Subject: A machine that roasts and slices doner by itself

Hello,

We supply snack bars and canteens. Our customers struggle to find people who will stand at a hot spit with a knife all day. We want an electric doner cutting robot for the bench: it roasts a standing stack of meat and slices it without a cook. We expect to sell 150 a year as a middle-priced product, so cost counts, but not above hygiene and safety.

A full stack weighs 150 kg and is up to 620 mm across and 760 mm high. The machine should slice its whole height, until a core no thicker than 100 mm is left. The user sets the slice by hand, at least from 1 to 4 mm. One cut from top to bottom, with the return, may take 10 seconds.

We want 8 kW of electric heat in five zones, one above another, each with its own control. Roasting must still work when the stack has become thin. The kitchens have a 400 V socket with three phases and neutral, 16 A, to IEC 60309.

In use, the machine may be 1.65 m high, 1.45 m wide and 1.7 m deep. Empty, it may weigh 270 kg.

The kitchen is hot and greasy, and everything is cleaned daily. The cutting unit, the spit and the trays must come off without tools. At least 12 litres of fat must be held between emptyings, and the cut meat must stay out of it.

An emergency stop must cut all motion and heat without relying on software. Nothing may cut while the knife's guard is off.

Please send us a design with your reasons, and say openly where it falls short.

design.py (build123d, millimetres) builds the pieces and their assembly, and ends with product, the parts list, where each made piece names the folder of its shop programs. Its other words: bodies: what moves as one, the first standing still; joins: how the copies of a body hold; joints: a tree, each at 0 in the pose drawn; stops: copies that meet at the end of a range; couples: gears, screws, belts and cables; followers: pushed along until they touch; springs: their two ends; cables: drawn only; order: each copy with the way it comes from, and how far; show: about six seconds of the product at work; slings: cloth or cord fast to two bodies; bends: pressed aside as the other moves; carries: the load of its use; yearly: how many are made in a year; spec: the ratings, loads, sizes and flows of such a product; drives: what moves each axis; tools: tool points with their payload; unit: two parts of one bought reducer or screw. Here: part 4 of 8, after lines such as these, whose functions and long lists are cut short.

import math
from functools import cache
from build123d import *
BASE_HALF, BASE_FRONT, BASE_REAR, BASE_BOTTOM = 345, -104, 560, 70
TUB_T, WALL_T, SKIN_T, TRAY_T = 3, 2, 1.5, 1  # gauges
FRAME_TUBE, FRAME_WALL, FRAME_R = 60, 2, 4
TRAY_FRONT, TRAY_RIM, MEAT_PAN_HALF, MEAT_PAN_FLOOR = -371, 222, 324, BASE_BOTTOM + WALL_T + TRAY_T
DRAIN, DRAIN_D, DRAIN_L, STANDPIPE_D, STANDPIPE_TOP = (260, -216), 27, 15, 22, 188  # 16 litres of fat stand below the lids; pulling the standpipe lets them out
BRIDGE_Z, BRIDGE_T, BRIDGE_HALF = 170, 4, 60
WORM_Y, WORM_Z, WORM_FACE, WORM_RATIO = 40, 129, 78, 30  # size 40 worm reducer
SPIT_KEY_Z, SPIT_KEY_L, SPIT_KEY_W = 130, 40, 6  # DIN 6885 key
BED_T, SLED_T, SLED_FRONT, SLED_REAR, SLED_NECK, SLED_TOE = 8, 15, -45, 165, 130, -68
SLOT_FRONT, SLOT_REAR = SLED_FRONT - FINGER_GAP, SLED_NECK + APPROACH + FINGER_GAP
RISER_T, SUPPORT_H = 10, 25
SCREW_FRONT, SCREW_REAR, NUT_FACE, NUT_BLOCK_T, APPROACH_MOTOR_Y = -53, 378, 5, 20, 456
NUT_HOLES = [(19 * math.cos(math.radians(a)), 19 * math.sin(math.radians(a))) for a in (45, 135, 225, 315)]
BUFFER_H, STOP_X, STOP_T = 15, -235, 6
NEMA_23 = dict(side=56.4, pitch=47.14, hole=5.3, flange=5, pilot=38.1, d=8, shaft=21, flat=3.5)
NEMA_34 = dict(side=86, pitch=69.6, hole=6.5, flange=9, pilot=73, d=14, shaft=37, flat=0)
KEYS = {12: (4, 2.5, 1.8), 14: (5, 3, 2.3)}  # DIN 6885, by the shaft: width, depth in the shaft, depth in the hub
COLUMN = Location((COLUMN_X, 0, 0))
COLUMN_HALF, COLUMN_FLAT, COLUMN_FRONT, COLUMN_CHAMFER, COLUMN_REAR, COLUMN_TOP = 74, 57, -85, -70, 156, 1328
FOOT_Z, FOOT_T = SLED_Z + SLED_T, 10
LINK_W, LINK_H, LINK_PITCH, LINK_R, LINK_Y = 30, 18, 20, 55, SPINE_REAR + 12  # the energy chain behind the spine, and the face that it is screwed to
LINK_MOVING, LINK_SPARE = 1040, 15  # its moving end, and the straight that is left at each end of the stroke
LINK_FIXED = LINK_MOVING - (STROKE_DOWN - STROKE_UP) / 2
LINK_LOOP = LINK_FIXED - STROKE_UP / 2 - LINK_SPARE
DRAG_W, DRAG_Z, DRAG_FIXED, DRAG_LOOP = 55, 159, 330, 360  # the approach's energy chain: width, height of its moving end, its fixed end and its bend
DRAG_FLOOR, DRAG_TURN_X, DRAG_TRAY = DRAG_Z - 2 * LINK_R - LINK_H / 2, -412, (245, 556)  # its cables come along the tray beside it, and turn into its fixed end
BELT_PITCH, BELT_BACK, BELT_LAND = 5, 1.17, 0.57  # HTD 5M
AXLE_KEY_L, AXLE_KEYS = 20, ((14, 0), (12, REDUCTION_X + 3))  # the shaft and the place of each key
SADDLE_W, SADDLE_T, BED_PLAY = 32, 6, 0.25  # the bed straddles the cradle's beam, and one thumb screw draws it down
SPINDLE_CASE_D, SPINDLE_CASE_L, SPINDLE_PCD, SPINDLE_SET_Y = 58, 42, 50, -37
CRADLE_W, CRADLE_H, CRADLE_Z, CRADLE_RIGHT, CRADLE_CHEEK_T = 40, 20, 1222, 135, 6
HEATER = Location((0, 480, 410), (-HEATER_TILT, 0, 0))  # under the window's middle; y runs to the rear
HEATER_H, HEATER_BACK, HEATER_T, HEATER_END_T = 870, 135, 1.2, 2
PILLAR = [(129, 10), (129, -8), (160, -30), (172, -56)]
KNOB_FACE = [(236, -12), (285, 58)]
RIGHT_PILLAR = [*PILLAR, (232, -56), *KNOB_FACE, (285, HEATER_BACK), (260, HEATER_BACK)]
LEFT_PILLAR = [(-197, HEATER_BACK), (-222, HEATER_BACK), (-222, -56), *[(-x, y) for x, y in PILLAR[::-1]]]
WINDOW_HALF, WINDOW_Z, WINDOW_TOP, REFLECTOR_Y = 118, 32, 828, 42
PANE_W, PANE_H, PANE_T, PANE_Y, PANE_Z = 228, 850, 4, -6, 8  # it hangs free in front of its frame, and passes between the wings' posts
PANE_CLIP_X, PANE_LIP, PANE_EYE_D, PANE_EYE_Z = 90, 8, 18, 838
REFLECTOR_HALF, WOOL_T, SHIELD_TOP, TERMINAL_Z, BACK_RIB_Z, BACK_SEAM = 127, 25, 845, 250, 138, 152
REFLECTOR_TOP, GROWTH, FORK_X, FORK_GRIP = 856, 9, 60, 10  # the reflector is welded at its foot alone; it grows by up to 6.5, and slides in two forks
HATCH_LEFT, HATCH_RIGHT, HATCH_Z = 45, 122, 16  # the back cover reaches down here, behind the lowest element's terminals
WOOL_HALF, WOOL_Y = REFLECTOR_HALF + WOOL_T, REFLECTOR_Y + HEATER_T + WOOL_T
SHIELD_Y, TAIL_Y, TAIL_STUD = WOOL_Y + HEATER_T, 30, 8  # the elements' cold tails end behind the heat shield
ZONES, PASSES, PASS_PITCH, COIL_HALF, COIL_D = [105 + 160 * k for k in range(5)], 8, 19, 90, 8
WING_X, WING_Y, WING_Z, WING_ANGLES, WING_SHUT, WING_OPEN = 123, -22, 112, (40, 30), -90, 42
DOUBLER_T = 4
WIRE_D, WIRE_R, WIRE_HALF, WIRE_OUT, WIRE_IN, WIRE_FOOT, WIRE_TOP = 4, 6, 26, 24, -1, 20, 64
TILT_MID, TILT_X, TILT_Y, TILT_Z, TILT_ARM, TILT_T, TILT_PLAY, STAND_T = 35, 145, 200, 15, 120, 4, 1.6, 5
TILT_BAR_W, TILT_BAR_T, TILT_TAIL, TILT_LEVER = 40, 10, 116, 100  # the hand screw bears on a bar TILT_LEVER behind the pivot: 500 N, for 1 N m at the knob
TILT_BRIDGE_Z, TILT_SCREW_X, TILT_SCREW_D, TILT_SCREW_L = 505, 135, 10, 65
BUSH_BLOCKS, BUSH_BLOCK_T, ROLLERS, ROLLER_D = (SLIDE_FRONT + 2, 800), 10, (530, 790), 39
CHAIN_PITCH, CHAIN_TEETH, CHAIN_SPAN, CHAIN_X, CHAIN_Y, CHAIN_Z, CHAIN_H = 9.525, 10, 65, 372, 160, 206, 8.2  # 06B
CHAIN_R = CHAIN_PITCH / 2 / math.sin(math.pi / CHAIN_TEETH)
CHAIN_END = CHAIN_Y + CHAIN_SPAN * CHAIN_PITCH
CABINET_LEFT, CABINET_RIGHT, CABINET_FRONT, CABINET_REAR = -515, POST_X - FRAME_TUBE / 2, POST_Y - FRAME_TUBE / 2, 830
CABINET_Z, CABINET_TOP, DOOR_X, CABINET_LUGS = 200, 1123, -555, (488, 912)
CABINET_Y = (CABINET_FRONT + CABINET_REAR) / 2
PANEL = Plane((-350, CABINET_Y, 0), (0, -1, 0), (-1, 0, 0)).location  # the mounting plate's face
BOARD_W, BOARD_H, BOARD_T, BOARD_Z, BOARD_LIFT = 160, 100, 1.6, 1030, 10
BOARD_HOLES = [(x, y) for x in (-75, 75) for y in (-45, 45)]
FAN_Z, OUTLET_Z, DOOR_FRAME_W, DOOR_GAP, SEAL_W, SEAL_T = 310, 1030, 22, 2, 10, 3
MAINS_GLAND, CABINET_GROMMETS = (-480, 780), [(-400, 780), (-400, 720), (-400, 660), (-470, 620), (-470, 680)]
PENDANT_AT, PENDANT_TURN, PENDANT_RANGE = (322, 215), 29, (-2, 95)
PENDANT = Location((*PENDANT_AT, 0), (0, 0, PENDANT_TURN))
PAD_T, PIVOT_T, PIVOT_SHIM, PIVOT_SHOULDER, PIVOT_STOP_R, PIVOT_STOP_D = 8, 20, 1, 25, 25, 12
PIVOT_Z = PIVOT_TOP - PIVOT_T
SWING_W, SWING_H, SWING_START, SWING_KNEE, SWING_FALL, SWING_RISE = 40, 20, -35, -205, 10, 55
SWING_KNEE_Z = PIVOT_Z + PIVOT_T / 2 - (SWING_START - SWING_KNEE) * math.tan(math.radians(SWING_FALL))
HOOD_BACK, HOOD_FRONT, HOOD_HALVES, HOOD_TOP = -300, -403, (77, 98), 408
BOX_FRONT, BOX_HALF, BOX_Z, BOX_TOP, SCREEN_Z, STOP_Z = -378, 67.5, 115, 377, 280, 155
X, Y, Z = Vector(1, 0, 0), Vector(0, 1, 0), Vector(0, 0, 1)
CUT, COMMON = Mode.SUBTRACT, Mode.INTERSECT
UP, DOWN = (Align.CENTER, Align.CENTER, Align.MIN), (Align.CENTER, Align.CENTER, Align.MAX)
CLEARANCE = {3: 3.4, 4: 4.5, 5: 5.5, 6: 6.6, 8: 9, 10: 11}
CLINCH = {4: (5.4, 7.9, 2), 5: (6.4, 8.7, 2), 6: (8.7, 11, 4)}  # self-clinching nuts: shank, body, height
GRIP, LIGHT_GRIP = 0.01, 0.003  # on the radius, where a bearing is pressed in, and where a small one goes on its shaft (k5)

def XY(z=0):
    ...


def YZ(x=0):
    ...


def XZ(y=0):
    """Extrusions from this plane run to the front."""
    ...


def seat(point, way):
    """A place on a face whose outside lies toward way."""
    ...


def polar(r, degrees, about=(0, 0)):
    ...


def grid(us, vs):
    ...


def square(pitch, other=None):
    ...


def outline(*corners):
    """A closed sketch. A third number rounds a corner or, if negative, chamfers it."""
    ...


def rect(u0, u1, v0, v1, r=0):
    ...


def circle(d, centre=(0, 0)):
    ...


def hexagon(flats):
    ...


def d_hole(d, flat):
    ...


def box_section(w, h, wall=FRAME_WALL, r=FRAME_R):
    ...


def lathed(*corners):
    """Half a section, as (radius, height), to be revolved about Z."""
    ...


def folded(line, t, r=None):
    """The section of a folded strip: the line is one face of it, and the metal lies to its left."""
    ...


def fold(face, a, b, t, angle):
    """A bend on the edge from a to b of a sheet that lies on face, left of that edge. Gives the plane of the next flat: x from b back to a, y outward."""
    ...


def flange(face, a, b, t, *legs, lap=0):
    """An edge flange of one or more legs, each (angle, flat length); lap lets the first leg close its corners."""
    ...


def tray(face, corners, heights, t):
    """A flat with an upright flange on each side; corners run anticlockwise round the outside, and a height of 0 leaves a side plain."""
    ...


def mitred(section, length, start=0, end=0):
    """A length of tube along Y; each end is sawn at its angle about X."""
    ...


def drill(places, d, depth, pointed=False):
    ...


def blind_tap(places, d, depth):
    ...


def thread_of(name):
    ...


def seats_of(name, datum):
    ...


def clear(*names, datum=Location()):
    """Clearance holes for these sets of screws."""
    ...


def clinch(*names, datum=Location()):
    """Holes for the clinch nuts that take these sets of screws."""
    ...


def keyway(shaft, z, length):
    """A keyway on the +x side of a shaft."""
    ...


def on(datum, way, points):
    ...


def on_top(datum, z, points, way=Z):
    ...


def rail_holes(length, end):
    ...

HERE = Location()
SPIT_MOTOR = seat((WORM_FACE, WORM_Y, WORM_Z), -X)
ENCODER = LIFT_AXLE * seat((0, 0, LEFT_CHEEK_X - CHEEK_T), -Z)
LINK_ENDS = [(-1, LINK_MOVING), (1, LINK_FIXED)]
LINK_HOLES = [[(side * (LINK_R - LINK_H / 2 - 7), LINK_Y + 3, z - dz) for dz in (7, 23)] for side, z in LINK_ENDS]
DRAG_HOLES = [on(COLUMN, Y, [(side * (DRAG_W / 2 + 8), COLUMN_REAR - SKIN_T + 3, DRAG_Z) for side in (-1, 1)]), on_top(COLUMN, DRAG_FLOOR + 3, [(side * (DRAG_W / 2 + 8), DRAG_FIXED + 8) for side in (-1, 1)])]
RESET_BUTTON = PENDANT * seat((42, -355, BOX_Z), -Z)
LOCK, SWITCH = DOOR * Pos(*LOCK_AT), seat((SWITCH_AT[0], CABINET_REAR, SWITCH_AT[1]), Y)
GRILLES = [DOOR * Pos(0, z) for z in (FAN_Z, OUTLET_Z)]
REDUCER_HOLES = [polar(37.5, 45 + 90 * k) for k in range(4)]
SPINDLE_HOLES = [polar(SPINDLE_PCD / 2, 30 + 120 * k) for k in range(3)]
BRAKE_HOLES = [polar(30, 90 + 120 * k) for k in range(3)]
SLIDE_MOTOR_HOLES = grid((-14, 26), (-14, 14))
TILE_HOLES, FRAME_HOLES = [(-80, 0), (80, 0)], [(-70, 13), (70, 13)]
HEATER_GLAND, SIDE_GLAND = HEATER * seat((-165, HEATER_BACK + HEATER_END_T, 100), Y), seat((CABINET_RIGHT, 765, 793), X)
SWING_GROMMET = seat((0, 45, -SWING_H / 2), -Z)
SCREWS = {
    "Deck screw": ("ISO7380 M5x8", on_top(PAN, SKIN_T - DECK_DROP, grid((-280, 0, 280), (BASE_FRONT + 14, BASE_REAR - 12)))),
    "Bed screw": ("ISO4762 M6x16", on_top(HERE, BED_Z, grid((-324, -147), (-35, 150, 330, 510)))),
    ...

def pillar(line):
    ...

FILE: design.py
def make_left_pillar():
    with BuildPart() as left:
        pillar(LEFT_PILLAR)
    return left.part


def heater_end(z):
    edge = PILLAR[0][0]
    extrude(XY(z) * outline((edge, 0), *[(*c, HEATER_T) for c in RIGHT_PILLAR[1:-1] + LEFT_PILLAR[1:-1]], (-edge, 0)), HEATER_END_T)
    for side in (-1, 1):  # ears for the wings
        extrude(XY(z) * outline(*[(side * (WING_X + x), WING_Y + y, r) for x, y, r in ((-14, -WING_Y, 0), (-9, -7, 5), (7, -7, 6.5), (7, 4, 3), (-1, 9, 2), (-1, -WING_Y, 0))]), HEATER_END_T)


def make_heater_top():
    with BuildPart() as top:
        heater_end(HEATER_H - HEATER_END_T)
        drill(on_top(HERE, HEATER_H, [(-185 + 22 * k + 11 * (row % 2), 34 + 17 * row) for row in range(6) for k in range(20)]), 12, HEATER_END_T)
        drill(on_top(HERE, HEATER_H, [(189 + 22 * k - 11 * (row % 2), 17 - 17 * row) for row in range(4) for k in range(2 + row % 2)]), 12, HEATER_END_T)
        drill(on_top(HERE, HEATER_H, grid((-WING_X, WING_X), (WING_Y,))), 4, HEATER_END_T)
        clear("Frame screw", datum=HEATER)
    return top.part


def make_heater_bottom():
    with BuildPart() as bottom:
        heater_end(0)
        extrude([rect(x - 4, x + 4, 76, 122, 4) for x in (-190, -165, -140, -115, -90, 90, 115, 140, 165, 190, 215)], HEATER_END_T, mode=CUT)  # air comes in here
        clear("Frame screw", "Wing post screw", datum=HEATER)
    return bottom.part


COIL_ENDS = [(COIL_HALF + 10, side * PASS_PITCH * (PASSES - 1) / 2) for side in (-1, 1)]
TAILS = [(x, zone + z) for zone in ZONES for x, z in COIL_ENDS]
EARTH_POST = (COIL_ENDS[0][0], 0)
EARTH_POSTS = [(EARTH_POST[0], zone) for zone in ZONES]


def make_reflector():
    back = REFLECTOR_Y + HEATER_T
    with BuildPart() as reflector:
        extrude(XY(HEATER_END_T) * folded([(REFLECTOR_HALF, 8), (REFLECTOR_HALF, back), (-REFLECTOR_HALF, back), (-REFLECTOR_HALF, 8)], HEATER_T), REFLECTOR_TOP - HEATER_END_T)
        drill([seat((x, back, z), Y) for x, z in TAILS + EARTH_POSTS], 14, HEATER_T)
        clinch("Tile screw", datum=HEATER)
    return reflector.part


def make_reflector_fork():
    y, low, top, slot = REFLECTOR_Y + HEATER_T / 2, REFLECTOR_TOP - FORK_GRIP, HEATER_H - HEATER_END_T, HEATER_T / 2 + 0.4
    half = [(9, top), (9, low, 2), (slot, low, -1), (slot, REFLECTOR_TOP + GROWTH)]
    with BuildPart() as fork:
        extrude(YZ() * Pos(y, 0) * outline(*half, *[(-c[0], *c[1:]) for c in half[::-1]]), WALL_T / 2, both=True)
    return fork.part


def make_heat_shield():  # holds the wool on the reflector; wires and regulators lie in the draught behind it, under its roof
    half, front = WOOL_HALF + HEATER_T, -22.8
    with BuildPart() as shield:
        extrude(XY(HEATER_END_T) * folded([(half, front), (half, SHIELD_Y), (-half, SHIELD_Y), (-half, front)], HEATER_T), SHIELD_TOP - HEATER_END_T)
        flange(XZ(SHIELD_Y), (half - 3 * HEATER_T, SHIELD_TOP), (3 * HEATER_T - half, SHIELD_TOP), HEATER_T, (-90, 40))
        extrude([XZ(SHIELD_Y) * rect(x - 6, x + 6, z - 6, z + 3 + GROWTH, 6) for x, z in TAILS + EARTH_POSTS], HEATER_T, mode=CUT)  # the tails rise with the reflector
        clinch("Terminal screw", "Heater bar screw", datum=HEATER)
    return shield.part


def make_window_frame():
    low, high = HEATER_END_T + 2 * WALL_T, HEATER_H - HEATER_END_T - 2 * WALL_T - 0.3
    with BuildPart() as frame:
        extrude(XZ(WALL_T) * rect(-128, 128, low, high), WALL_T)
        extrude(XZ(WALL_T) * rect(-WINDOW_HALF, WINDOW_HALF, WINDOW_Z, WINDOW_TOP, 14), WALL_T, mode=CUT)
        flange(XZ(WALL_T), (-120, low), (120, low), WALL_T, (-90, 16))
        flange(XZ(WALL_T), (120, high), (-120, high), WALL_T, (-90, 16))
        drill(on_top(HERE, HEATER_H, FRAME_HOLES), CLINCH[4][0], HEATER_H)
    return frame.part


def make_pane_clip():  # the pane hangs by its eyes on two; its foot stands in two more, whose lips keep it as the hot frame grows
    lip = PANE_Y - PANE_T - 0.8
    with BuildPart() as clip:
        extrude(YZ() * outline((0, -4), (lip - 3, -4, 2), (lip - 3, PANE_LIP, 1), (lip, PANE_LIP, 1), (lip, 0), (PANE_Y, 0), (PANE_Y, 12, 2), (0, 12)), WALL_T / 2, both=True)
    return clip.part


def make_wire_handle():  # lifts the pane off its clips for cleaning, when the heater is cold
    half = [(WIRE_HALF, WIRE_IN, WIRE_FOOT), (WIRE_HALF, -WIRE_OUT, WIRE_FOOT), (WIRE_HALF, -WIRE_OUT, WIRE_TOP)]
    with BuildPart() as handle:
        with BuildLine() as path:
            FilletPolyline(*[(-x, y, z) for x, y, z in half], *half[::-1], radius=WIRE_R)
        with BuildSketch(Plane((-WIRE_HALF, WIRE_IN, WIRE_FOOT), z_dir=-Y)):
            Circle(WIRE_D / 2)
        sweep(path=path.line)
    return handle.part


def back_sheet(low, high):
    extrude(XZ(HEATER_BACK + HEATER_END_T) * rect(LEFT_PILLAR[1][0] + 1, KNOB_FACE[1][0] - 1, low, high, 3), HEATER_END_T)


def make_heater_back():  # welded to the pillars; the heater hangs on it
    with BuildPart() as back:
        back_sheet(0, BACK_SEAM)
        extrude(XZ(HEATER_BACK) * rect(HATCH_LEFT, HATCH_RIGHT, HATCH_Z, HEATER_H, 4), -HEATER_END_T, mode=CUT)
        drill([HEATER.inverse() * HEATER_GLAND], 25.4, HEATER_END_T)
    return back.part


def make_back_cover():  # comes off for service, and carries nothing
    with BuildPart() as cover:
        back_sheet(BACK_SEAM + 0.5, HEATER_H)
        extrude(XZ(HEATER_BACK) * rect(HATCH_LEFT + 0.5, HATCH_RIGHT - 0.5, HATCH_Z + 0.5, BACK_SEAM + 10, 4), -HEATER_END_T)
        clear("Back screw", datum=HEATER)
    return cover.part


def make_back_rib():  # takes the pull of the tilt cheeks to the pillars
    left, right = LEFT_PILLAR[0][0] + 2, RIGHT_PILLAR[-1][0] - 2
    with BuildPart() as rib:
        extrude(YZ(left) * Pos(HEATER_BACK - 10, BACK_RIB_Z) * box_section(20, 20, 1.5, 2), right - left)
    return rib.part


def make_tilt_cheek():
    back, half, neck, tip = HEATER_BACK + HEATER_END_T, TILT_ARM / 2 + 14, TILT_Y + 18, TILT_Y + TILT_TAIL + 4
    with BuildPart() as cheek:
        extrude(XY(-half) * folded([(TILT_X - 50, back), (TILT_X, back), (TILT_X, neck)], TILT_T), 2 * half)
        extrude(YZ(TILT_X) * outline((neck, -35), (tip, -10, 4), (tip, 10, 4), (neck, 35)), -TILT_T)
        drill([seat((TILT_X, TILT_Y, side * TILT_ARM / 2), X) for side in (-1, 1)], 8.2, TILT_T)
    return cheek.part


def make_tail_bar():  # the heater's weight holds it up against the hand screw
    rear = TILT_Y + TILT_TAIL
    with BuildPart() as bar:
        extrude(XY() * rect(TILT_T - TILT_X, TILT_X - TILT_T, rear - TILT_BAR_W, rear), TILT_BAR_T / 2, both=True)
    return bar.part


WING_TAB = HEATER_H + 1


def wing(side):
    face, low, high = 10.5, WING_Z + 2 * HEATER_T, WING_TAB - HEATER_T
    line = [(face, 8), (face, -56), (face - 18, -96), (face - 15, -108)]
    extrude(XY(low) * folded([(side * x, y) for x, y in line][::-side], HEATER_T), high - low)
    sheet = YZ(face - HEATER_T if side > 0 else -face)
    for a, b in (((-8, low), (8, low)), ((8, high), (-8, high))):
        extrude(fold(sheet, a, b, HEATER_T, -90 * side) * outline((0, 0), (16, 0), (16, 15.5, 7), (0, 15.5, 7)), HEATER_T)
    drill([Pos(0, 0, HEATER_H + 10)], 5.2, HEATER_H)


def make_right_wing():
    with BuildPart() as right:
        wing(1)
    return right.part


def make_left_wing():
    with BuildPart() as left:
        wing(-1)
    return left.part


def make_ear_doubler():  # stiffens the ear that a wing's post stands on
    with BuildPart() as doubler:
        extrude(rect(-7, 7, -7, 55, 6), -DOUBLER_T)
        drill([HERE], CLEARANCE[5], DOUBLER_T)
    return doubler.part


def make_wing_post():
    with BuildPart() as post:
        revolve(lathed((0, HEATER_END_T), (5, HEATER_END_T, -0.3), (5, WING_Z, -0.3), (2.5, WING_Z), (2.5, WING_Z + 5, -0.8), (0, WING_Z + 5)), Axis.Z)
        blind_tap([seat((0, 0, HEATER_END_T), -Z)], 5, 12)
    return post.part


# ---------------------------------------------------------------- control cabinet
CABINET_MOUTH = CABINET_LEFT + WALL_T


def make_cabinet():
    with BuildPart() as cabinet:
        line = [(CABINET_MOUTH, CABINET_FRONT), (CABINET_RIGHT, CABINET_FRONT), (CABINET_RIGHT, CABINET_REAR), (CABINET_MOUTH, CABINET_REAR)]
        extrude(XY(CABINET_Z + WALL_T) * folded(line, WALL_T), CABINET_TOP - CABINET_Z - 2 * WALL_T)
        drill([SWITCH], 22.3, WALL_T)
        drill([SIDE_GLAND], 25.4, WALL_T)
        clinch("Cabinet bolt", "Hinge screw", "Cabinet front screw")
    return cabinet.part


def cabinet_end(z):
    extrude(XY(z) * outline((CABINET_MOUTH, CABINET_FRONT), (CABINET_RIGHT, CABINET_FRONT, 3), (CABINET_RIGHT, CABINET_REAR, 3), (CABINET_MOUTH, CABINET_REAR)), WALL_T)


def mouth_ring(wide, thick):
    extrude(YZ(CABINET_LEFT) * rect(CABINET_FRONT, CABINET_REAR, CABINET_Z, CABINET_TOP, 1), thick)
    extrude(YZ(CABINET_LEFT) * rect(CABINET_FRONT + wide, CABINET_REAR - wide, CABINET_Z + wide, CABINET_TOP - wide, 3), thick, mode=CUT)


def make_door_frame():  # carries the seal, and the lock's tongue goes behind it
    with BuildPart() as frame:
        mouth_ring(DOOR_FRAME_W, WALL_T)
    return frame.part


def make_door_seal():  # the door's rim presses it in by a third
    with BuildPart() as seal:
        mouth_ring(SEAL_W, -SEAL_T)
    return seal.part


def make_cabinet_top():
    with BuildPart() as top:
        cabinet_end(CABINET_TOP - WALL_T)
    return top.part


def make_gland_plate():
    with BuildPart() as plate:
        cabinet_end(CABINET_Z)
        drill(on_top(HERE, CABINET_Z + WALL_T, CABINET_GROMMETS), 25, WALL_T)
        drill([Pos(*MAINS_GLAND, CABINET_Z + WALL_T)], 25.4, WALL_T)
    return plate.part


def make_mounting_plate():
    x, back = PANEL.position.X, CABINET_RIGHT - WALL_T
    with BuildPart() as plate:
        extrude(XY(260) * folded([(back, CABINET_Y + 110), (x, CABINET_Y + 110), (x, CABINET_Y - 110), (back, CABINET_Y - 110)], WALL_T), 835)
        drill(on_top(PANEL * Pos(0, BOARD_Z, 0), 0, BOARD_HOLES), 4.2, WALL_T)
        drill([SIDE_GLAND], 46, 20)
        clinch("Cabinet bar screw", "Brake unit screw", "Driver screw", "Supply screw", "Line filter screw", "Top hat screw")
    return plate.part


def make_cabinet_door():
    with BuildPart() as door:
        tray(YZ(DOOR_X), [(CABINET_FRONT, CABINET_Z), (CABINET_REAR, CABINET_Z), (CABINET_REAR, CABINET_TOP), (CABINET_FRONT, CABINET_TOP)], [CABINET_LEFT - DOOR_GAP - DOOR_X] * 4, WALL_T)
        drill(GRILLES, 114, WALL_T)  # fan and outlet
        drill([LOCK], 22.3, WALL_T)
        clear("Fan screw")
        clinch("Door hinge screw", "Outlet screw")
    return door.part


def make_main_board():
    with BuildPart() as board:
        Box(BOARD_W, BOARD_H, BOARD_T, align=UP)
        drill(on_top(HERE, BOARD_T, BOARD_HOLES), 3.2, BOARD_T)
    return board.part


# ---------------------------------------------------------------- pendant
def make_pendant_hub():
    first, last = (180 - PENDANT_TURN - end for end in PENDANT_RANGE[::-1])
    gap = [polar(r, a, polar(PIVOT_STOP_D / 2, a + turn)) for a, turn, radii in ((first, -90, (10, 60)), (last, 90, (60, 10))) for r in radii]
    with BuildPart() as hub:
        with Locations((0, 0, PIVOT_Z)):
            Cylinder(32, PIVOT_T, align=UP)
        extrude(XY(PIVOT_Z) * outline(*gap), PIVOT_T, mode=CUT)  # the stop pin runs in this gap
        with Locations((0, 0, PIVOT_Z)):
            Cylinder(PIVOT_STOP_R - PIVOT_STOP_D / 2 - 1, PIVOT_T, align=UP)
        extrude(XY(PIVOT_Z) * rect(-SWING_W / 2 - 2, SWING_W / 2 + 2, SWING_START, -10), PIVOT_T)
        drill([Pos(0, 0, PIVOT_Z + PIVOT_T)], 12.1, PIVOT_T)
    return hub.part


SWING_TURN = (SWING_FALL + SWING_RISE) / 2


def make_swing_arm():
    with BuildPart() as arm:
        mitred(box_section(SWING_W, SWING_H, r=3), (SWING_START - SWING_KNEE) / math.cos(math.radians(SWING_FALL)), SWING_FALL, SWING_TURN)
        drill([SWING_GROMMET], 16, FRAME_WALL)  # for the cables
    return arm.part


def make_swing_riser():
    with BuildPart() as riser:
        mitred(box_section(SWING_W, SWING_H, r=3), (SWING_KNEE - HOOD_BACK) / math.cos(math.radians(SWING_RISE)), -SWING_TURN, -SWING_RISE)
    return riser.part


SWING_END_Z = SWING_KNEE_Z + (SWING_KNEE - HOOD_BACK) * math.tan(math.radians(SWING_RISE))
HOOD_PLAN = [(HOOD_HALVES[1], HOOD_FRONT), (HOOD_HALVES[0], HOOD_BACK), (-HOOD_HALVES[0], HOOD_BACK), (-HOOD_HALVES[1], HOOD_FRONT)]


def make_pendant_hood():
    with BuildPart() as hood:
        extrude(XY(95) * folded(HOOD_PLAN, SKIN_T), HOOD_TOP - 95)
        extrude(YZ() * outline((HOOD_FRONT + 14, 95), (HOOD_BACK - 12, 128), (HOOD_BACK, 128), (HOOD_BACK, 95)), 110, both=True, mode=CUT)
        drill([seat((0, HOOD_BACK, SWING_END_Z), Y)], 16, SKIN_T)  # for the cable
    return hood.part


def make_pendant_roof():
    with BuildPart() as roof:
        extrude(XY(HOOD_TOP) * outline(*HOOD_PLAN), SKIN_T)
        flange(XY(HOOD_TOP), HOOD_PLAN[3], HOOD_PLAN[0], SKIN_T, (-90, 10))
    return roof.part


def make_pendant_chassis():
    back, low, high = HOOD_BACK - SKIN_T, BOX_Z + SKIN_T, BOX_TOP - SKIN_T - 0.3
    with BuildPart() as chassis:
        extrude(YZ(-50) * folded([(back - 30, low), (back, low), (back, high), (back - 30, high)], WALL_T), 100)
        drill([seat((0, back, SWING_END_Z), Y)], 16, WALL_T)
        clinch("Box screw", datum=PENDANT)
    return chassis.part


def make_pendant_box():
    face = Plane((0, BOX_FRONT, 0), -X, Y)
    with BuildPart() as box:
        tray(face, [(-BOX_HALF, BOX_Z), (BOX_HALF, BOX_Z), (BOX_HALF, BOX_TOP), (-BOX_HALF, BOX_TOP)], [HOOD_BACK - 3 - BOX_FRONT] * 4, SKIN_T)
        extrude(face * rect(-42.5, 42.5, SCREEN_Z - 63.5, SCREEN_Z + 63.5, 1), SKIN_T, mode=CUT)
        drill([seat((0, BOX_FRONT, STOP_Z), -Y)], 22.3, SKIN_T)  # IEC 60947-5-1 hole
        drill([PENDANT.inverse() * RESET_BUTTON], 16.2, SKIN_T)
        clear("Box screw", "Screen screw", datum=PENDANT)
    return box.part


# ---------------------------------------------------------------- standard parts
HEX_KEY = {3: 2.5, 4: 3, 5: 4, 6: 5, 8: 6, 10: 8}
FLATS = {3: 5.5, 4: 7, 5: 8, 6: 10, 8: 13, 10: 16, 12: 18}


@cache
def make_screw(name):
    kind, (d, length) = SCREWS[name][0].split()[0], thread_of(name)
    r, tip = d / 2, -0.12 * d
    with BuildPart() as screw:
        if kind == "ISO4762":
            head = {3: 5.5, 4: 7, 5: 8.5, 6: 10, 8: 13}[d] / 2
            revolve(lathed((0, -length), (r, -length, tip), (r, 0), (head, 0), (head, d, -0.1 * d), (0, d)), Axis.Z)
            extrude(XY(d) * hexagon(HEX_KEY[d]), -0.55 * d, mode=CUT)
        elif kind == "ISO7380":
            head, high = {3: 5.7, 4: 7.6, 5: 9.5, 6: 10.5}[d] / 2, 0.55 * d
            revolve(lathed((0, -length), (r, -length, tip), (r, 0), (head, 0), (head, 0.15 * high), (0.62 * head, high, 0.5 * head), (0, high)), Axis.Z)
            extrude(XY(high) * hexagon(HEX_KEY[d] * 0.78), -0.6 * high, mode=CUT)
        elif kind == "ISO10642":
            revolve(lathed((0, -length), (r, -length, tip), (r, -0.62 * d), (1.12 * d, 0), (0, 0)), Axis.Z)
            extrude(hexagon(HEX_KEY[d] * 0.78), -0.4 * d, mode=CUT)
        elif kind == "ISO4026":
            revolve(lathed((0, -length), (r, -length, tip), (r, 0), (0, 0)), Axis.Z)
            extrude(hexagon(r), -0.4 * length, mode=CUT)
        else:
            revolve(lathed((0, -length), (r, -length, tip), (r, 0), (0, 0)), Axis.Z)
            extrude(hexagon(FLATS[d]), {5: 3.5, 6: 4}[d])
    return screw.part


@cache
def make_nut(d, high, flats=0):
    with BuildPart() as nut:
        extrude(hexagon(flats or FLATS[d]), high)
        Hole(d / 2)
    return nut.part


@cache
def make_lock_nut(d):
    steel, high = {4: (3.2, 5), 5: (4.7, 6.2), 6: (5.2, 7)}[d]
    with BuildPart() as nut:
        extrude(hexagon(FLATS[d]), steel)
        extrude(circle(0.9 * FLATS[d]), high)
        Hole(d / 2)
    return nut.part


@cache
def make_dome_nut():
    with BuildPart() as nut:
        extrude(hexagon(13), 6.4)
        revolve(lathed((0, 6.4), (6.15, 6.4), (6.15, 16, 6), (0, 16)), Axis.Z)
        Cylinder(4, 9.6, align=UP, mode=CUT)
    return nut.part


@cache
def make_clinch_nut(d):
    shank, body, high = CLINCH[d]
    with BuildPart() as nut:
        revolve(lathed((d / 2, -0.9), (shank / 2, -0.9), (shank / 2, 0), (body / 2, 0), (body / 2, high), (d / 2, high)), Axis.Z)
    return nut.part


@cache
def make_ring(bore, d, high):
    """A washer, seal, pin or bearing ring that stands on z = 0."""
    with BuildPart() as ring:
        Cylinder(d / 2, high, align=UP)
        if bore:
            Hole(bore / 2)
    return ring.part


@cache
def make_flat_shaft(d, long, flat, flat_long):
    """A motor's or regulator's shaft, with a flat on +y at its end."""
    with BuildPart() as shaft:
        Cylinder(d / 2, long, align=UP)
        extrude(XY(long) * rect(-d, d, flat, d), -flat_long, mode=CUT)
    return shaft.part


def make_key(shaft, z):
    with BuildPart() as key:
        extrude(keyway(shaft, z, AXLE_KEY_L), KEYS[shaft][0])
    return key.part


def keyed_bore(d):
    w, _, depth = KEYS[round(d)]
    with BuildSketch() as bore:
        Circle(d / 2)
        add(rect(0, d / 2 + depth, -w / 2, w / 2))
    return bore.sketch


def make_inner_ring(bore, d, high):
    return make_ring(bore, bore + 0.32 * (d - bore), high)


def make_outer_ring(bore, d, high):
    return make_ring(bore + 0.32 * (d - bore) + 0.2, d, high)


def make_taper_ring(outer):
    with BuildPart() as ring:
        revolve(lathed((16.6, 0), (21, 0), (21, 12), (19.4, 12)) if outer else lathed((10, 0.5), (16.6, 0.5), (19.6, 13.4), (16, 15), (10, 15)), Axis.Z)
    return ring.part


@cache
def make_ball(d):
    with BuildPart() as ball:
        Sphere(d / 2)
    return ball.part


@cache
def make_shoulder_screw(thread, reach, shoulder, long, head, high):
    """z = 0 is where the shoulder seats."""
    with BuildPart() as screw:
        revolve(lathed((0, -reach), (thread / 2, -reach, -0.4), (thread / 2, 0), (shoulder / 2, 0), (shoulder / 2, long), (head / 2, long), (head / 2, long + high, -0.4), (0, long + high)), Axis.Z)
        extrude(XY(long + high) * hexagon(thread * 0.6), -0.7 * high, mode=CUT)
    return screw.part


def make_anchor_pin(length):
    with BuildPart() as pin:
        revolve(lathed((0, 0), (2, 0, -0.3), (2, length), (3.5, length), (3.5, length + 2, 1.5), (0, length + 2)), Axis.Z)
    return pin.part


def make_e_clip():
    with BuildPart() as clip:
        Cylinder(5.5, 0.7, align=UP)
        Hole(2.5)
        extrude(outline((-2.1, 0), (2.1, 0), (2.1, 2), (3, 6), (-3, 6), (-2.1, 2)), 0.7, mode=CUT)
    return clip.part


def make_circlip():
    with BuildPart() as clip:
        Cylinder(7.6, 1, align=UP)
        Hole(5.75)
        extrude(rect(-1, 1, 0, 8), 1, mode=CUT)
    return clip.part


def make_spit_key():
    with BuildPart() as key:
        extrude(YZ(5.5) * rect(-SPIT_KEY_W / 2, SPIT_KEY_W / 2, SPIT_KEY_Z - SPIT_KEY_L / 2, SPIT_KEY_Z + SPIT_KEY_L / 2, SPIT_KEY_W / 2), SPIT_KEY_W)
    return key.part


@cache
def make_foot():
    with BuildPart() as foot:
        revolve(lathed((0, 0), (25, 0), (25, 6, 1), (11, 22), (0, 22)), Axis.Z)
    return foot.part


@cache
def make_foot_stem():
    with BuildPart() as stem:
        extrude(XY(22) * hexagon(13), 7)
        revolve(lathed((0, 29), (6, 29), (6, 66, -1), (0, 66)), Axis.Z)
    return stem.part


@cache
def make_buffer():
    with BuildPart() as buffer:
        revolve(lathed((0, -18), (3, -18), (3, 0), (10, 0), (10, BUFFER_H, 2), (0, BUFFER_H)), Axis.Z)
    return buffer.part


def make_energy_chain():
    outer, inner, wall = LINK_R + LINK_H / 2, LINK_R - LINK_H / 2, 2.5
    def band(r0, r1):
        return outline((-r1, LINK_MOVING), (-r1, LINK_LOOP - r1, r1), (r1, LINK_LOOP - r1, r1), (r1, LINK_FIXED), (r0, LINK_FIXED), (r0, LINK_LOOP - r0, r0), (-r0, LINK_LOOP - r0, r0), (-r0, LINK_MOVING))
    gaps = [Pos(side * LINK_R, z) for side, top in LINK_ENDS for z in range(round(top) - 2 * LINK_PITCH, round(LINK_LOOP), -LINK_PITCH)]
    gaps += [Location(polar(LINK_R, a, (0, LINK_LOOP)), a) for a in range(190, 360, 20)]
    with BuildPart() as chain:
        extrude(XZ(LINK_Y) * band(inner, outer), -LINK_W)
        extrude(XZ(LINK_Y + wall) * band(inner + wall, outer - wall), 2 * wall - LINK_W, mode=CUT)
        extrude([XZ(LINK_Y + 5) * gap * rect(-LINK_H, LINK_H, -4, 4) for gap in gaps], 10 - LINK_W, mode=CUT)
        extrude([XZ(LINK_Y) * rect(side * (inner - 14), side * inner, top - 30, top) for side, top in LINK_ENDS], -3)
        drill(on(HERE, Y, LINK_HOLES[0] + LINK_HOLES[1]), CLEARANCE[4], 3)
    return chain.part


def make_approach_chain():
    outer, inner, wall, half, mid, back = LINK_R + LINK_H / 2, LINK_R - LINK_H / 2, 2.5, DRAG_W / 2, DRAG_Z - LINK_R, COLUMN_REAR - SKIN_T
    def band(r0, r1):
        return YZ() * Pos(0, mid) * outline((back, r1), (DRAG_LOOP + r1, r1, r1), (DRAG_LOOP + r1, -r1, r1), (DRAG_FIXED, -r1), (DRAG_FIXED, -r0), (DRAG_LOOP + r0, -r0, r0), (DRAG_LOOP + r0, r0, r0), (back, r0))
    gaps = [Location((y, DRAG_Z), 90) for y in range(DRAG_LOOP - LINK_PITCH // 2, round(back) + LINK_PITCH, -LINK_PITCH)]
    gaps += [Location(polar(LINK_R, a, (DRAG_LOOP, mid)), a) for a in range(-80, 90, 20)]
    with BuildPart() as chain:
        extrude(band(inner, outer), half, both=True)
        extrude(XZ(back) * rect(-half - 15, half + 15, DRAG_Z - 14, DRAG_Z + 14, 3), -3)
        extrude([XY(DRAG_FLOOR) * rect(side * half, side * (half + 15), DRAG_FIXED, DRAG_FIXED + 16) for side in (-1, 1)], 3)
        extrude(band(inner + wall, outer - wall), half - wall, both=True, mode=CUT)
        extrude([YZ() * gap * rect(-LINK_H, LINK_H, -4, 4) for gap in gaps], half - 5, both=True, mode=CUT)
        drill([COLUMN.inverse() * hole for hole in sum(DRAG_HOLES, [])], CLEARANCE[4], 3)
    return chain.part


@cache
def make_grommet(sheet=WALL_T, hole=25):
    r = hole / 2
    with BuildPart() as grommet:
        revolve(lathed((r - 2.5, 2), (r + 1.5, 2, 1), (r + 1.5, 0), (r, 0), (r, -sheet), (r + 0.7, -sheet), (r, -sheet - 3), (r - 2.5, -sheet - 3)), Axis.Z)
    return grommet.part


@cache
def make_gland():
    with BuildPart() as gland:
        extrude(hexagon(30), 5)
        revolve(lathed((0, -10), (12.5, -10), (12.5, 5), (14, 5), (14, 28, 6), (0, 28)), Axis.Z)
        Hole(7)
    return gland.part


BRUSH_FRONT, BRUSH_L, BRUSH_T, BRUSH_ROOT = SLOT_FRONT - 6, 590, 1.5, FOOT_Z + 5
BRUSH_FACE = YZ(-BASE_HALF - 2 * BRUSH_T)
BRISTLES = BRUSH_FACE * rect(BRUSH_FRONT + 2, BRUSH_FRONT + BRUSH_L - 2, BRUSH_ROOT - 24, BRUSH_ROOT + 5)


def make_brush_holder():  # stands out over the sled's slot as a drip lip
    with BuildPart() as holder:
        extrude(XZ(BRUSH_FRONT) * Pos(-BASE_HALF, BRUSH_ROOT) * outline((0, 0), (0, 17), (-2, 17), (-2, 7), (-8, 4), (-8, 0)), -BRUSH_L)
        extrude(BRISTLES, BRUSH_T, mode=CUT)
        clear("Brush screw")
    return holder.part

def make_brush():  # shuts the slot, and parts where the sled stands
    with BuildPart() as bristles:
        extrude(BRISTLES, BRUSH_T)
        extrude(BRUSH_FACE * rect(SLED_FRONT - 0.2, SLED_NECK + 0.2, BASE_BOTTOM, FOOT_Z + 0.2), BRUSH_T, mode=CUT)
    return bristles.part


def make_wing_screw():
    with BuildPart() as screw:  # z = 0 is its tip
        revolve(lathed((0, 0), (2.5, 0, -0.5), (2.5, 14), (5.5, 14), (5.5, 22), (0, 22)), Axis.Z)
        extrude(Plane.XZ.rotated((0, 0, 60)) * outline((-6, 20), (6, 20), (15, 28, 4), (12, 38, 5), (-12, 38, 5), (-15, 28, 4)), 3, both=True)
    return screw.part


def make_bed_screw():  # its waist runs in a tapped hole
    with BuildPart() as screw:
        revolve(lathed((0, -CRADLE_H - SADDLE_T), (2.5, -CRADLE_H - SADDLE_T, -0.5), (2.5, 2 - CRADLE_H), (1.9, 2 - CRADLE_H), (1.9, 0), (10, 0), (10, 12), (14, 12, -1), (14, 20, -1), (0, 20)), Axis.Z)
    return screw.part


def make_ball_knob():
    with BuildPart() as knob:
        with Locations((0, 0, 11.5)):
            Sphere(12.5)
        split(bisect_by=Plane.XY, keep=Keep.TOP)
        Cylinder(3, 13, align=UP, mode=CUT)
    return knob.part


@cache
def make_star_knob():
    with BuildPart() as knob:
        revolve(lathed((0, -20), (4, -20, -0.8), (4, 0), (9, 0), (9, 14), (25, 18), (25, 30, 3), (0, 30)), Axis.Z)
        with PolarLocations(29, 6):
            Cylinder(9, 30, align=UP, mode=CUT)
    return knob.part


def make_tilt_screw():  # its thread locks itself, so the heater stays where it is when the star knobs are slack
    r = TILT_SCREW_D / 2
    with BuildPart() as screw:
        revolve(lathed((0, r - TILT_SCREW_L), (r, r - TILT_SCREW_L), (r, 0), (11, 0), (11, 18), (31.5, 24), (31.5, 40, 4), (0, 40)), Axis.Z)
        with Locations((0, 0, r - TILT_SCREW_L)):
            Sphere(r, arc_size2=0, align=None)
        with PolarLocations(36, 6):
            Cylinder(11, 40, align=UP, mode=CUT)
    return screw.part


@cache
def make_bush():
    with BuildPart() as bush:
        revolve(lathed((10.05, 2), (15, 2), (15, 0), (11.5, 0), (11.5, -BUSH_BLOCK_T), (10.05, -BUSH_BLOCK_T)), Axis.Z)
    return bush.part


def make_drain_socket():  # z = 0 is the pan's floor
    with BuildPart() as socket:
        revolve(lathed((STANDPIPE_D / 2, 0), (DRAIN_D / 2, 0), (DRAIN_D / 2, -DRAIN_L, -1), (STANDPIPE_D / 2 - 1, -DRAIN_L)), Axis.Z)
    return socket.part


def make_standpipe():  # its cone is the plug, and its bore the overflow
    r, top = STANDPIPE_D / 2, STANDPIPE_TOP - MEAT_PAN_FLOOR
    with BuildPart() as pipe:
        revolve(lathed((r - 1, top), (r, top), (r, 0), (r - 1, -DRAIN_L), (r - 2, -DRAIN_L), (r - 1, 0)), Axis.Z)
    return pipe.part


# ---------------------------------------------------------------- bought drive parts
def rail_section(size, play=0):
    w, n, h = size["w"] / 2 + play, size["w"] * 0.365 + play, size["h"]
    half = [(w, -play), (w, h * 0.45), (n, h * 0.58), (n, h * 0.68), (w, h * 0.8), (w, h + play, -0.8)]
    return outline(*half, *[(-c[0], *c[1:]) for c in half[::-1]])


def make_rail(size, length, end):
    with BuildPart() as rail:
        extrude(YZ() * rail_section(size), length)
        with Locations(*[(x, 0, size["h"]) for x in rail_holes(length, end)]):
            CounterBoreHole(CLEARANCE[size["thread"]] / 2, size["thread"] - 0.25, size["sink"])
    return rail.part


def make_rail_block(size):
    with BuildPart() as block:
        extrude(YZ() * rect(-size["wide"] / 2, size["wide"] / 2, 4.6, size["top"], -0.6), size["steel"] / 2, both=True)
        extrude(YZ() * rect(0.6 - size["wide"] / 2, size["wide"] / 2 - 0.6, 4.6, size["top"] - 1.2), size["long"] / 2, both=True)
        extrude(YZ() * rail_section(size, 0.05), size["long"] / 2, both=True, mode=CUT)
        drill(on_top(HERE, size["top"], square(*size["holes"])), size["thread"], size["thread"] + 2)
    return block.part


def make_stepper(size, length, tail=0):
    half = size["side"] / 2
    with BuildPart() as motor:
        extrude(rect(-half, half, -half, half, -half / 9), -length)
        for x, y in square(size["pitch"]):  # room for the screws' heads
            u, v = (c - math.copysign(size["hole"], c) for c in (x, y))
            extrude(XY(-length) * outline((u, v, size["hole"]), (2 * x, v), (2 * x, 2 * y), (u, 2 * y)), length - size["flange"], mode=CUT)
        Cylinder(size["pilot"] / 2, 1.6, align=UP)
        drill(on_top(HERE, 0, square(size["pitch"])), size["hole"], size["flange"])
        drill([Pos(0, 0, 1.6)], size["d"] + 0.1, length + 1.6 if tail else length - 4)
        drill([Pos(0, 0, -12)], size["side"] * 0.6 + 0.6, length - 26)
        if tail:
            drill(on_top(seat((0, 0, -length), -Z), 0, BRAKE_HOLES), 4, 8)
    return motor.part


def make_stepper_rotor(size, length, tail=0):
    r, drum, end = size["d"] / 2, size["side"] * 0.3, -length - tail if tail else 7 - length
    with BuildPart() as rotor:
        revolve(lathed((0, end), (r, end), (r, 14.3 - length), (drum, 14.3 - length), (drum, -12.3), (r, -12.3), (r, size["shaft"], -0.5), (0, size["shaft"])), Axis.Z)
        if size["flat"]:
            extrude(XY(size["shaft"]) * rect(-r, r, size["flat"], r), -15, mode=CUT)
        else:  # it is sold with a key at each end
            extrude([keyway(size["d"], 22, 25), keyway(size["d"], end + 8, 12)], KEYS[size["d"]][0])
    return rotor.part


def make_brake():
    with BuildPart() as brake:
        revolve(lathed((13, 0), (36, 0), (36, 15, -0.5), (24, 15), (24, 21, -1), (13, 21), (13, 9), (22, 9), (22, 4), (13, 4)), Axis.Z)
        drill(on_top(HERE, 15, BRAKE_HOLES), CLEARANCE[4], 15)
    return brake.part


def make_brake_disc():
    with BuildPart() as disc:
        revolve(lathed((0, 2), (12, 2), (12, 4.2), (21.5, 4.2), (21.5, 8.8), (12, 8.8), (12, 16), (0, 16)), Axis.Z)
        extrude(keyed_bore(NEMA_34["d"] - 2 * GRIP), 16, mode=CUT)
    return disc.part


def make_encoder():
    with BuildPart() as encoder:
        revolve(lathed((9.1, 0), (19, 0), (19, 20, 2), (9.1, 20)), Axis.Z)
        extrude([rect(-5, 5, 15, 28, 3), rect(-5, 5, -28, -15, 3)], 2)
        clear("Encoder screw", datum=ENCODER)
    return encoder.part


def make_encoder_hub():
    with BuildPart() as hub:
        revolve(lathed((6, 1), (9, 1), (9, 26, -0.3), (6, 26)), Axis.Z)
        drill(seats_of("Encoder set screw", ENCODER), 3, 5)
    return hub.part


def make_reducer():
    with BuildPart() as case:
        extrude(XY(92) * rect(-50, 50, -50, 71, 8), BRIDGE_Z - 96)
        with Locations((0, 0, BRIDGE_Z)):
            Cylinder(44, 4, align=DOWN)
        worm = YZ(50) * Pos(WORM_Y, WORM_Z)
        extrude(worm * circle(44), WORM_FACE - 50)
        extrude(YZ(WORM_FACE - 10) * rect(WORM_Y - 30, WORM_Y + 30, WORM_Z - 30, WORM_Z + 30, 4), 10)
        revolve(lathed((0, 90), (15.05, 90), (15.05, WORM_Z - 11), (30, WORM_Z - 11), (30, WORM_Z + 11), (15.05, WORM_Z + 11), (15.05, BRIDGE_Z), (0, BRIDGE_Z)), Axis.Z, mode=CUT)
        drill([seat((WORM_FACE, WORM_Y, WORM_Z), X)], 20.4, WORM_FACE + 41)
        drill([seat((WORM_FACE, WORM_Y, WORM_Z), X)], NEMA_23["pilot"] + 0.1, 2)
        drill(on_top(HERE, BRIDGE_Z, REDUCER_HOLES), 6, 11)
        drill(on_top(SPIT_MOTOR, 0, square(NEMA_23["pitch"]), -Z), 5, 10)
    return case.part


def make_reducer_wheel():
    with BuildPart() as wheel:
        revolve(lathed((9, 92), (15, 92), (15, WORM_Z - 10.8), (29.5, WORM_Z - 10.8), (29.5, WORM_Z + 10.8), (15, WORM_Z + 10.8), (15, BRIDGE_Z - 1), (9, BRIDGE_Z - 1)), Axis.Z)
        extrude(XY(92) * rect(0, 11.7, -SPIT_KEY_W / 2, SPIT_KEY_W / 2), BRIDGE_Z, mode=CUT)
    return wheel.part


def make_reducer_worm():
    with BuildPart() as worm:
        revolve(lathed((4, 3), (10.1, 3), (10.1, WORM_FACE + 40), (0, WORM_FACE + 40), (0, 23), (4, 23)), Axis.Z)
        extrude(XY(23) * rect(-4, 4, NEMA_23["flat"], 4), -16)  # meets the flat of the motor's shaft
    return worm.part


def make_ball_screw():
    with BuildPart() as screw:
        revolve(lathed((0, SCREW_FRONT - 18), (5, SCREW_FRONT - 18, -0.5), (5, SCREW_FRONT), (8, SCREW_FRONT, -0.8), (8, SCREW_REAR, -0.8), (6, SCREW_REAR), (6, SCREW_REAR + 36), (5, SCREW_REAR + 36), (5, SCREW_REAR + 51, -0.5), (0, SCREW_REAR + 51)), Axis.Z)
        extrude(XY(SCREW_REAR + 51) * rect(-5, 5, -5, -4.5), -14, mode=CUT)
    return screw.part


def make_ball_nut():
    with BuildPart() as nut:
        revolve(lathed((8.05, -10), (24, -10), (24, 0), (14, 0), (14, 47, -0.8), (8.05, 47)), Axis.Z)
        extrude(XY(-10) * rect(-30, 30, -20, 20), 60, mode=COMMON)
        drill(on_top(HERE, 0, NUT_HOLES), 5.5, 10)
    return nut.part


def make_support(long, holes):
    with BuildPart() as support:
        half = [(30, 0), (30, 32.5), (17, 32.5), (17, 43, -2)]
        extrude(XZ() * outline(*half, *[(-c[0], *c[1:]) for c in half[::-1]]), long / 2, both=True)
        drill([seat((0, long / 2, SUPPORT_H), Y)], 18.1, long)
        drill(on_top(HERE, 32.5, holes), CLEARANCE[6], 32.5)
    return support.part


COUPLING_HOLES = [seat((0, -12.5, z), -Y) for z in (5, 25)]


def make_coupling():
    with BuildPart() as coupling:
        revolve(lathed((5, 0), (12.5, 0, -0.5), (12.5, 10), (11, 10), (11, 20), (12.5, 20), (12.5, 30, -0.5), (4, 30), (4, 15), (5, 15)), Axis.Z)
        drill(COUPLING_HOLES, 4, 11)
    return coupling.part


def make_pulley(teeth, bore, width, hub, flanged=True):
    """HTD 5M, centred on z = 0. hub: its length, to +z or -z; with one it has a keyway, and a set screw that holds it along the shaft."""
    tip, half = teeth * BELT_PITCH / math.tau - BELT_LAND, width / 2
    with BuildPart() as pulley:
        Cylinder(tip, width)
        with PolarLocations(tip - 0.65, teeth):
            Cylinder(1.5, width, mode=CUT)
        if flanged:
            with Locations((0, 0, half + 0.5), (0, 0, -half - 0.5)):
                Cylinder(tip + 3, 1)
        if hub:
            start = math.copysign(half + flanged, hub)
            extrude(XY(start) * circle(bore + 10), hub)
            drill([seat((0, bore / 2 + 5, start + hub / 2), Y)], 4, 7)
        extrude(keyed_bore(bore) if hub else circle(bore), 2 * width, both=True, mode=CUT)
    return pulley.part


def loop(r0, r1, span):
    """The outline round two wheels on the x axis."""
    turn = math.degrees(math.acos((r0 - r1) / span))
    a, b, c, d = polar(r0, turn), polar(r0, -turn), polar(r1, -turn, (span, 0)), polar(r1, turn, (span, 0))
    return Wire([Edge.make_three_point_arc(a, (-r0, 0), b), Edge.make_line(b, c), Edge.make_three_point_arc(c, (span + r1, 0), d), Edge.make_line(d, a)])


def make_belt(r0, r1, span, width):
    with BuildPart() as belt:
        extrude(Face(loop(r0 + BELT_BACK, r1 + BELT_BACK, span), [loop(r0 - BELT_LAND, r1 - BELT_LAND, span)]), width / 2, both=True)
    return belt.part


def chain_pins():
    span, step = CHAIN_END - CHAIN_Y, 360 / CHAIN_TEETH
    half = [(k * CHAIN_PITCH, -CHAIN_R) for k in range(CHAIN_SPAN)] + [polar(CHAIN_R, k * step - 90, (span, 0)) for k in range(CHAIN_TEETH // 2)]
    return half + [(span - x, -y) for x, y in half]


def make_chain():
    pins = chain_pins()
    with BuildPart() as chain:
        links = list(zip(pins, pins[1:] + pins[:1]))
        for first, inner, outer in ((0, 2.9, 4.2), (1, 4.2, 5.3)):
            plates = [Location(a, math.degrees(math.atan2(b[1] - a[1], b[0] - a[0]))) * rect(-CHAIN_H / 2, CHAIN_PITCH + CHAIN_H / 2, -CHAIN_H / 2, CHAIN_H / 2, CHAIN_H / 2) for a, b in links[first::2]]
            extrude([XY(z) * plate for z in (inner, -outer) for plate in plates], outer - inner)
        extrude([XY(-2.9) * circle(6.35, pin) for pin in pins], 5.8)
    return chain.part


def make_sprocket(bore, hub):
    with BuildPart() as sprocket:
        Cylinder(CHAIN_R + 2, 5.2)
        with PolarLocations(CHAIN_R, CHAIN_TEETH, 90):
            Cylinder(3.25, 5.2, mode=CUT)
        with PolarLocations(CHAIN_R + 2.5, CHAIN_TEETH, 90):
            Cylinder(4.2, 5.2, mode=CUT)
        Cylinder(10, hub, align=DOWN)
        extrude(d_hole(bore, 4) if hub > 10 else circle(bore), hub, both=True, mode=CUT)
        if hub > 10:
            drill([seat((0, 10, -12), Y)], 4, 7)
    return sprocket.part


def make_slide_motor():
    with BuildPart() as motor:
        extrude(rect(-21, 37, -20, 20, 4), -34)
        extrude(YZ(37) * circle(31, (0, -17)), 57)
        drill([HERE], 10.1, 26)
        drill(on_top(HERE, 0, SLIDE_MOTOR_HOLES), 4, 9)
    return motor.part


def make_knife_motor():
    with BuildPart() as motor:
        revolve(lathed((3.05, 2), (11.4, 2), (11.4, 0), (SPINDLE_CASE_D / 2, 0), (SPINDLE_CASE_D / 2, -4), (21, -4), (21, -84, 2), (0, -84), (0, -78), (3.05, -78), (3.05, -70), (13.3, -70), (13.3, -10), (3.05, -10)), Axis.Z)
        drill(on_top(HERE, 0, SPINDLE_HOLES), CLEARANCE[4], 4)
    return motor.part


def make_knife_rotor():
    with BuildPart() as rotor:
        revolve(lathed((0, -77), (3, -77), (3, -69.7), (13, -69.7), (13, -10.3), (3, -10.3), (3, 20, -0.4), (0, 20)), Axis.Z)
        extrude(XY(20) * rect(-3, 3, 2.5, 3), -15, mode=CUT)
    return rotor.part
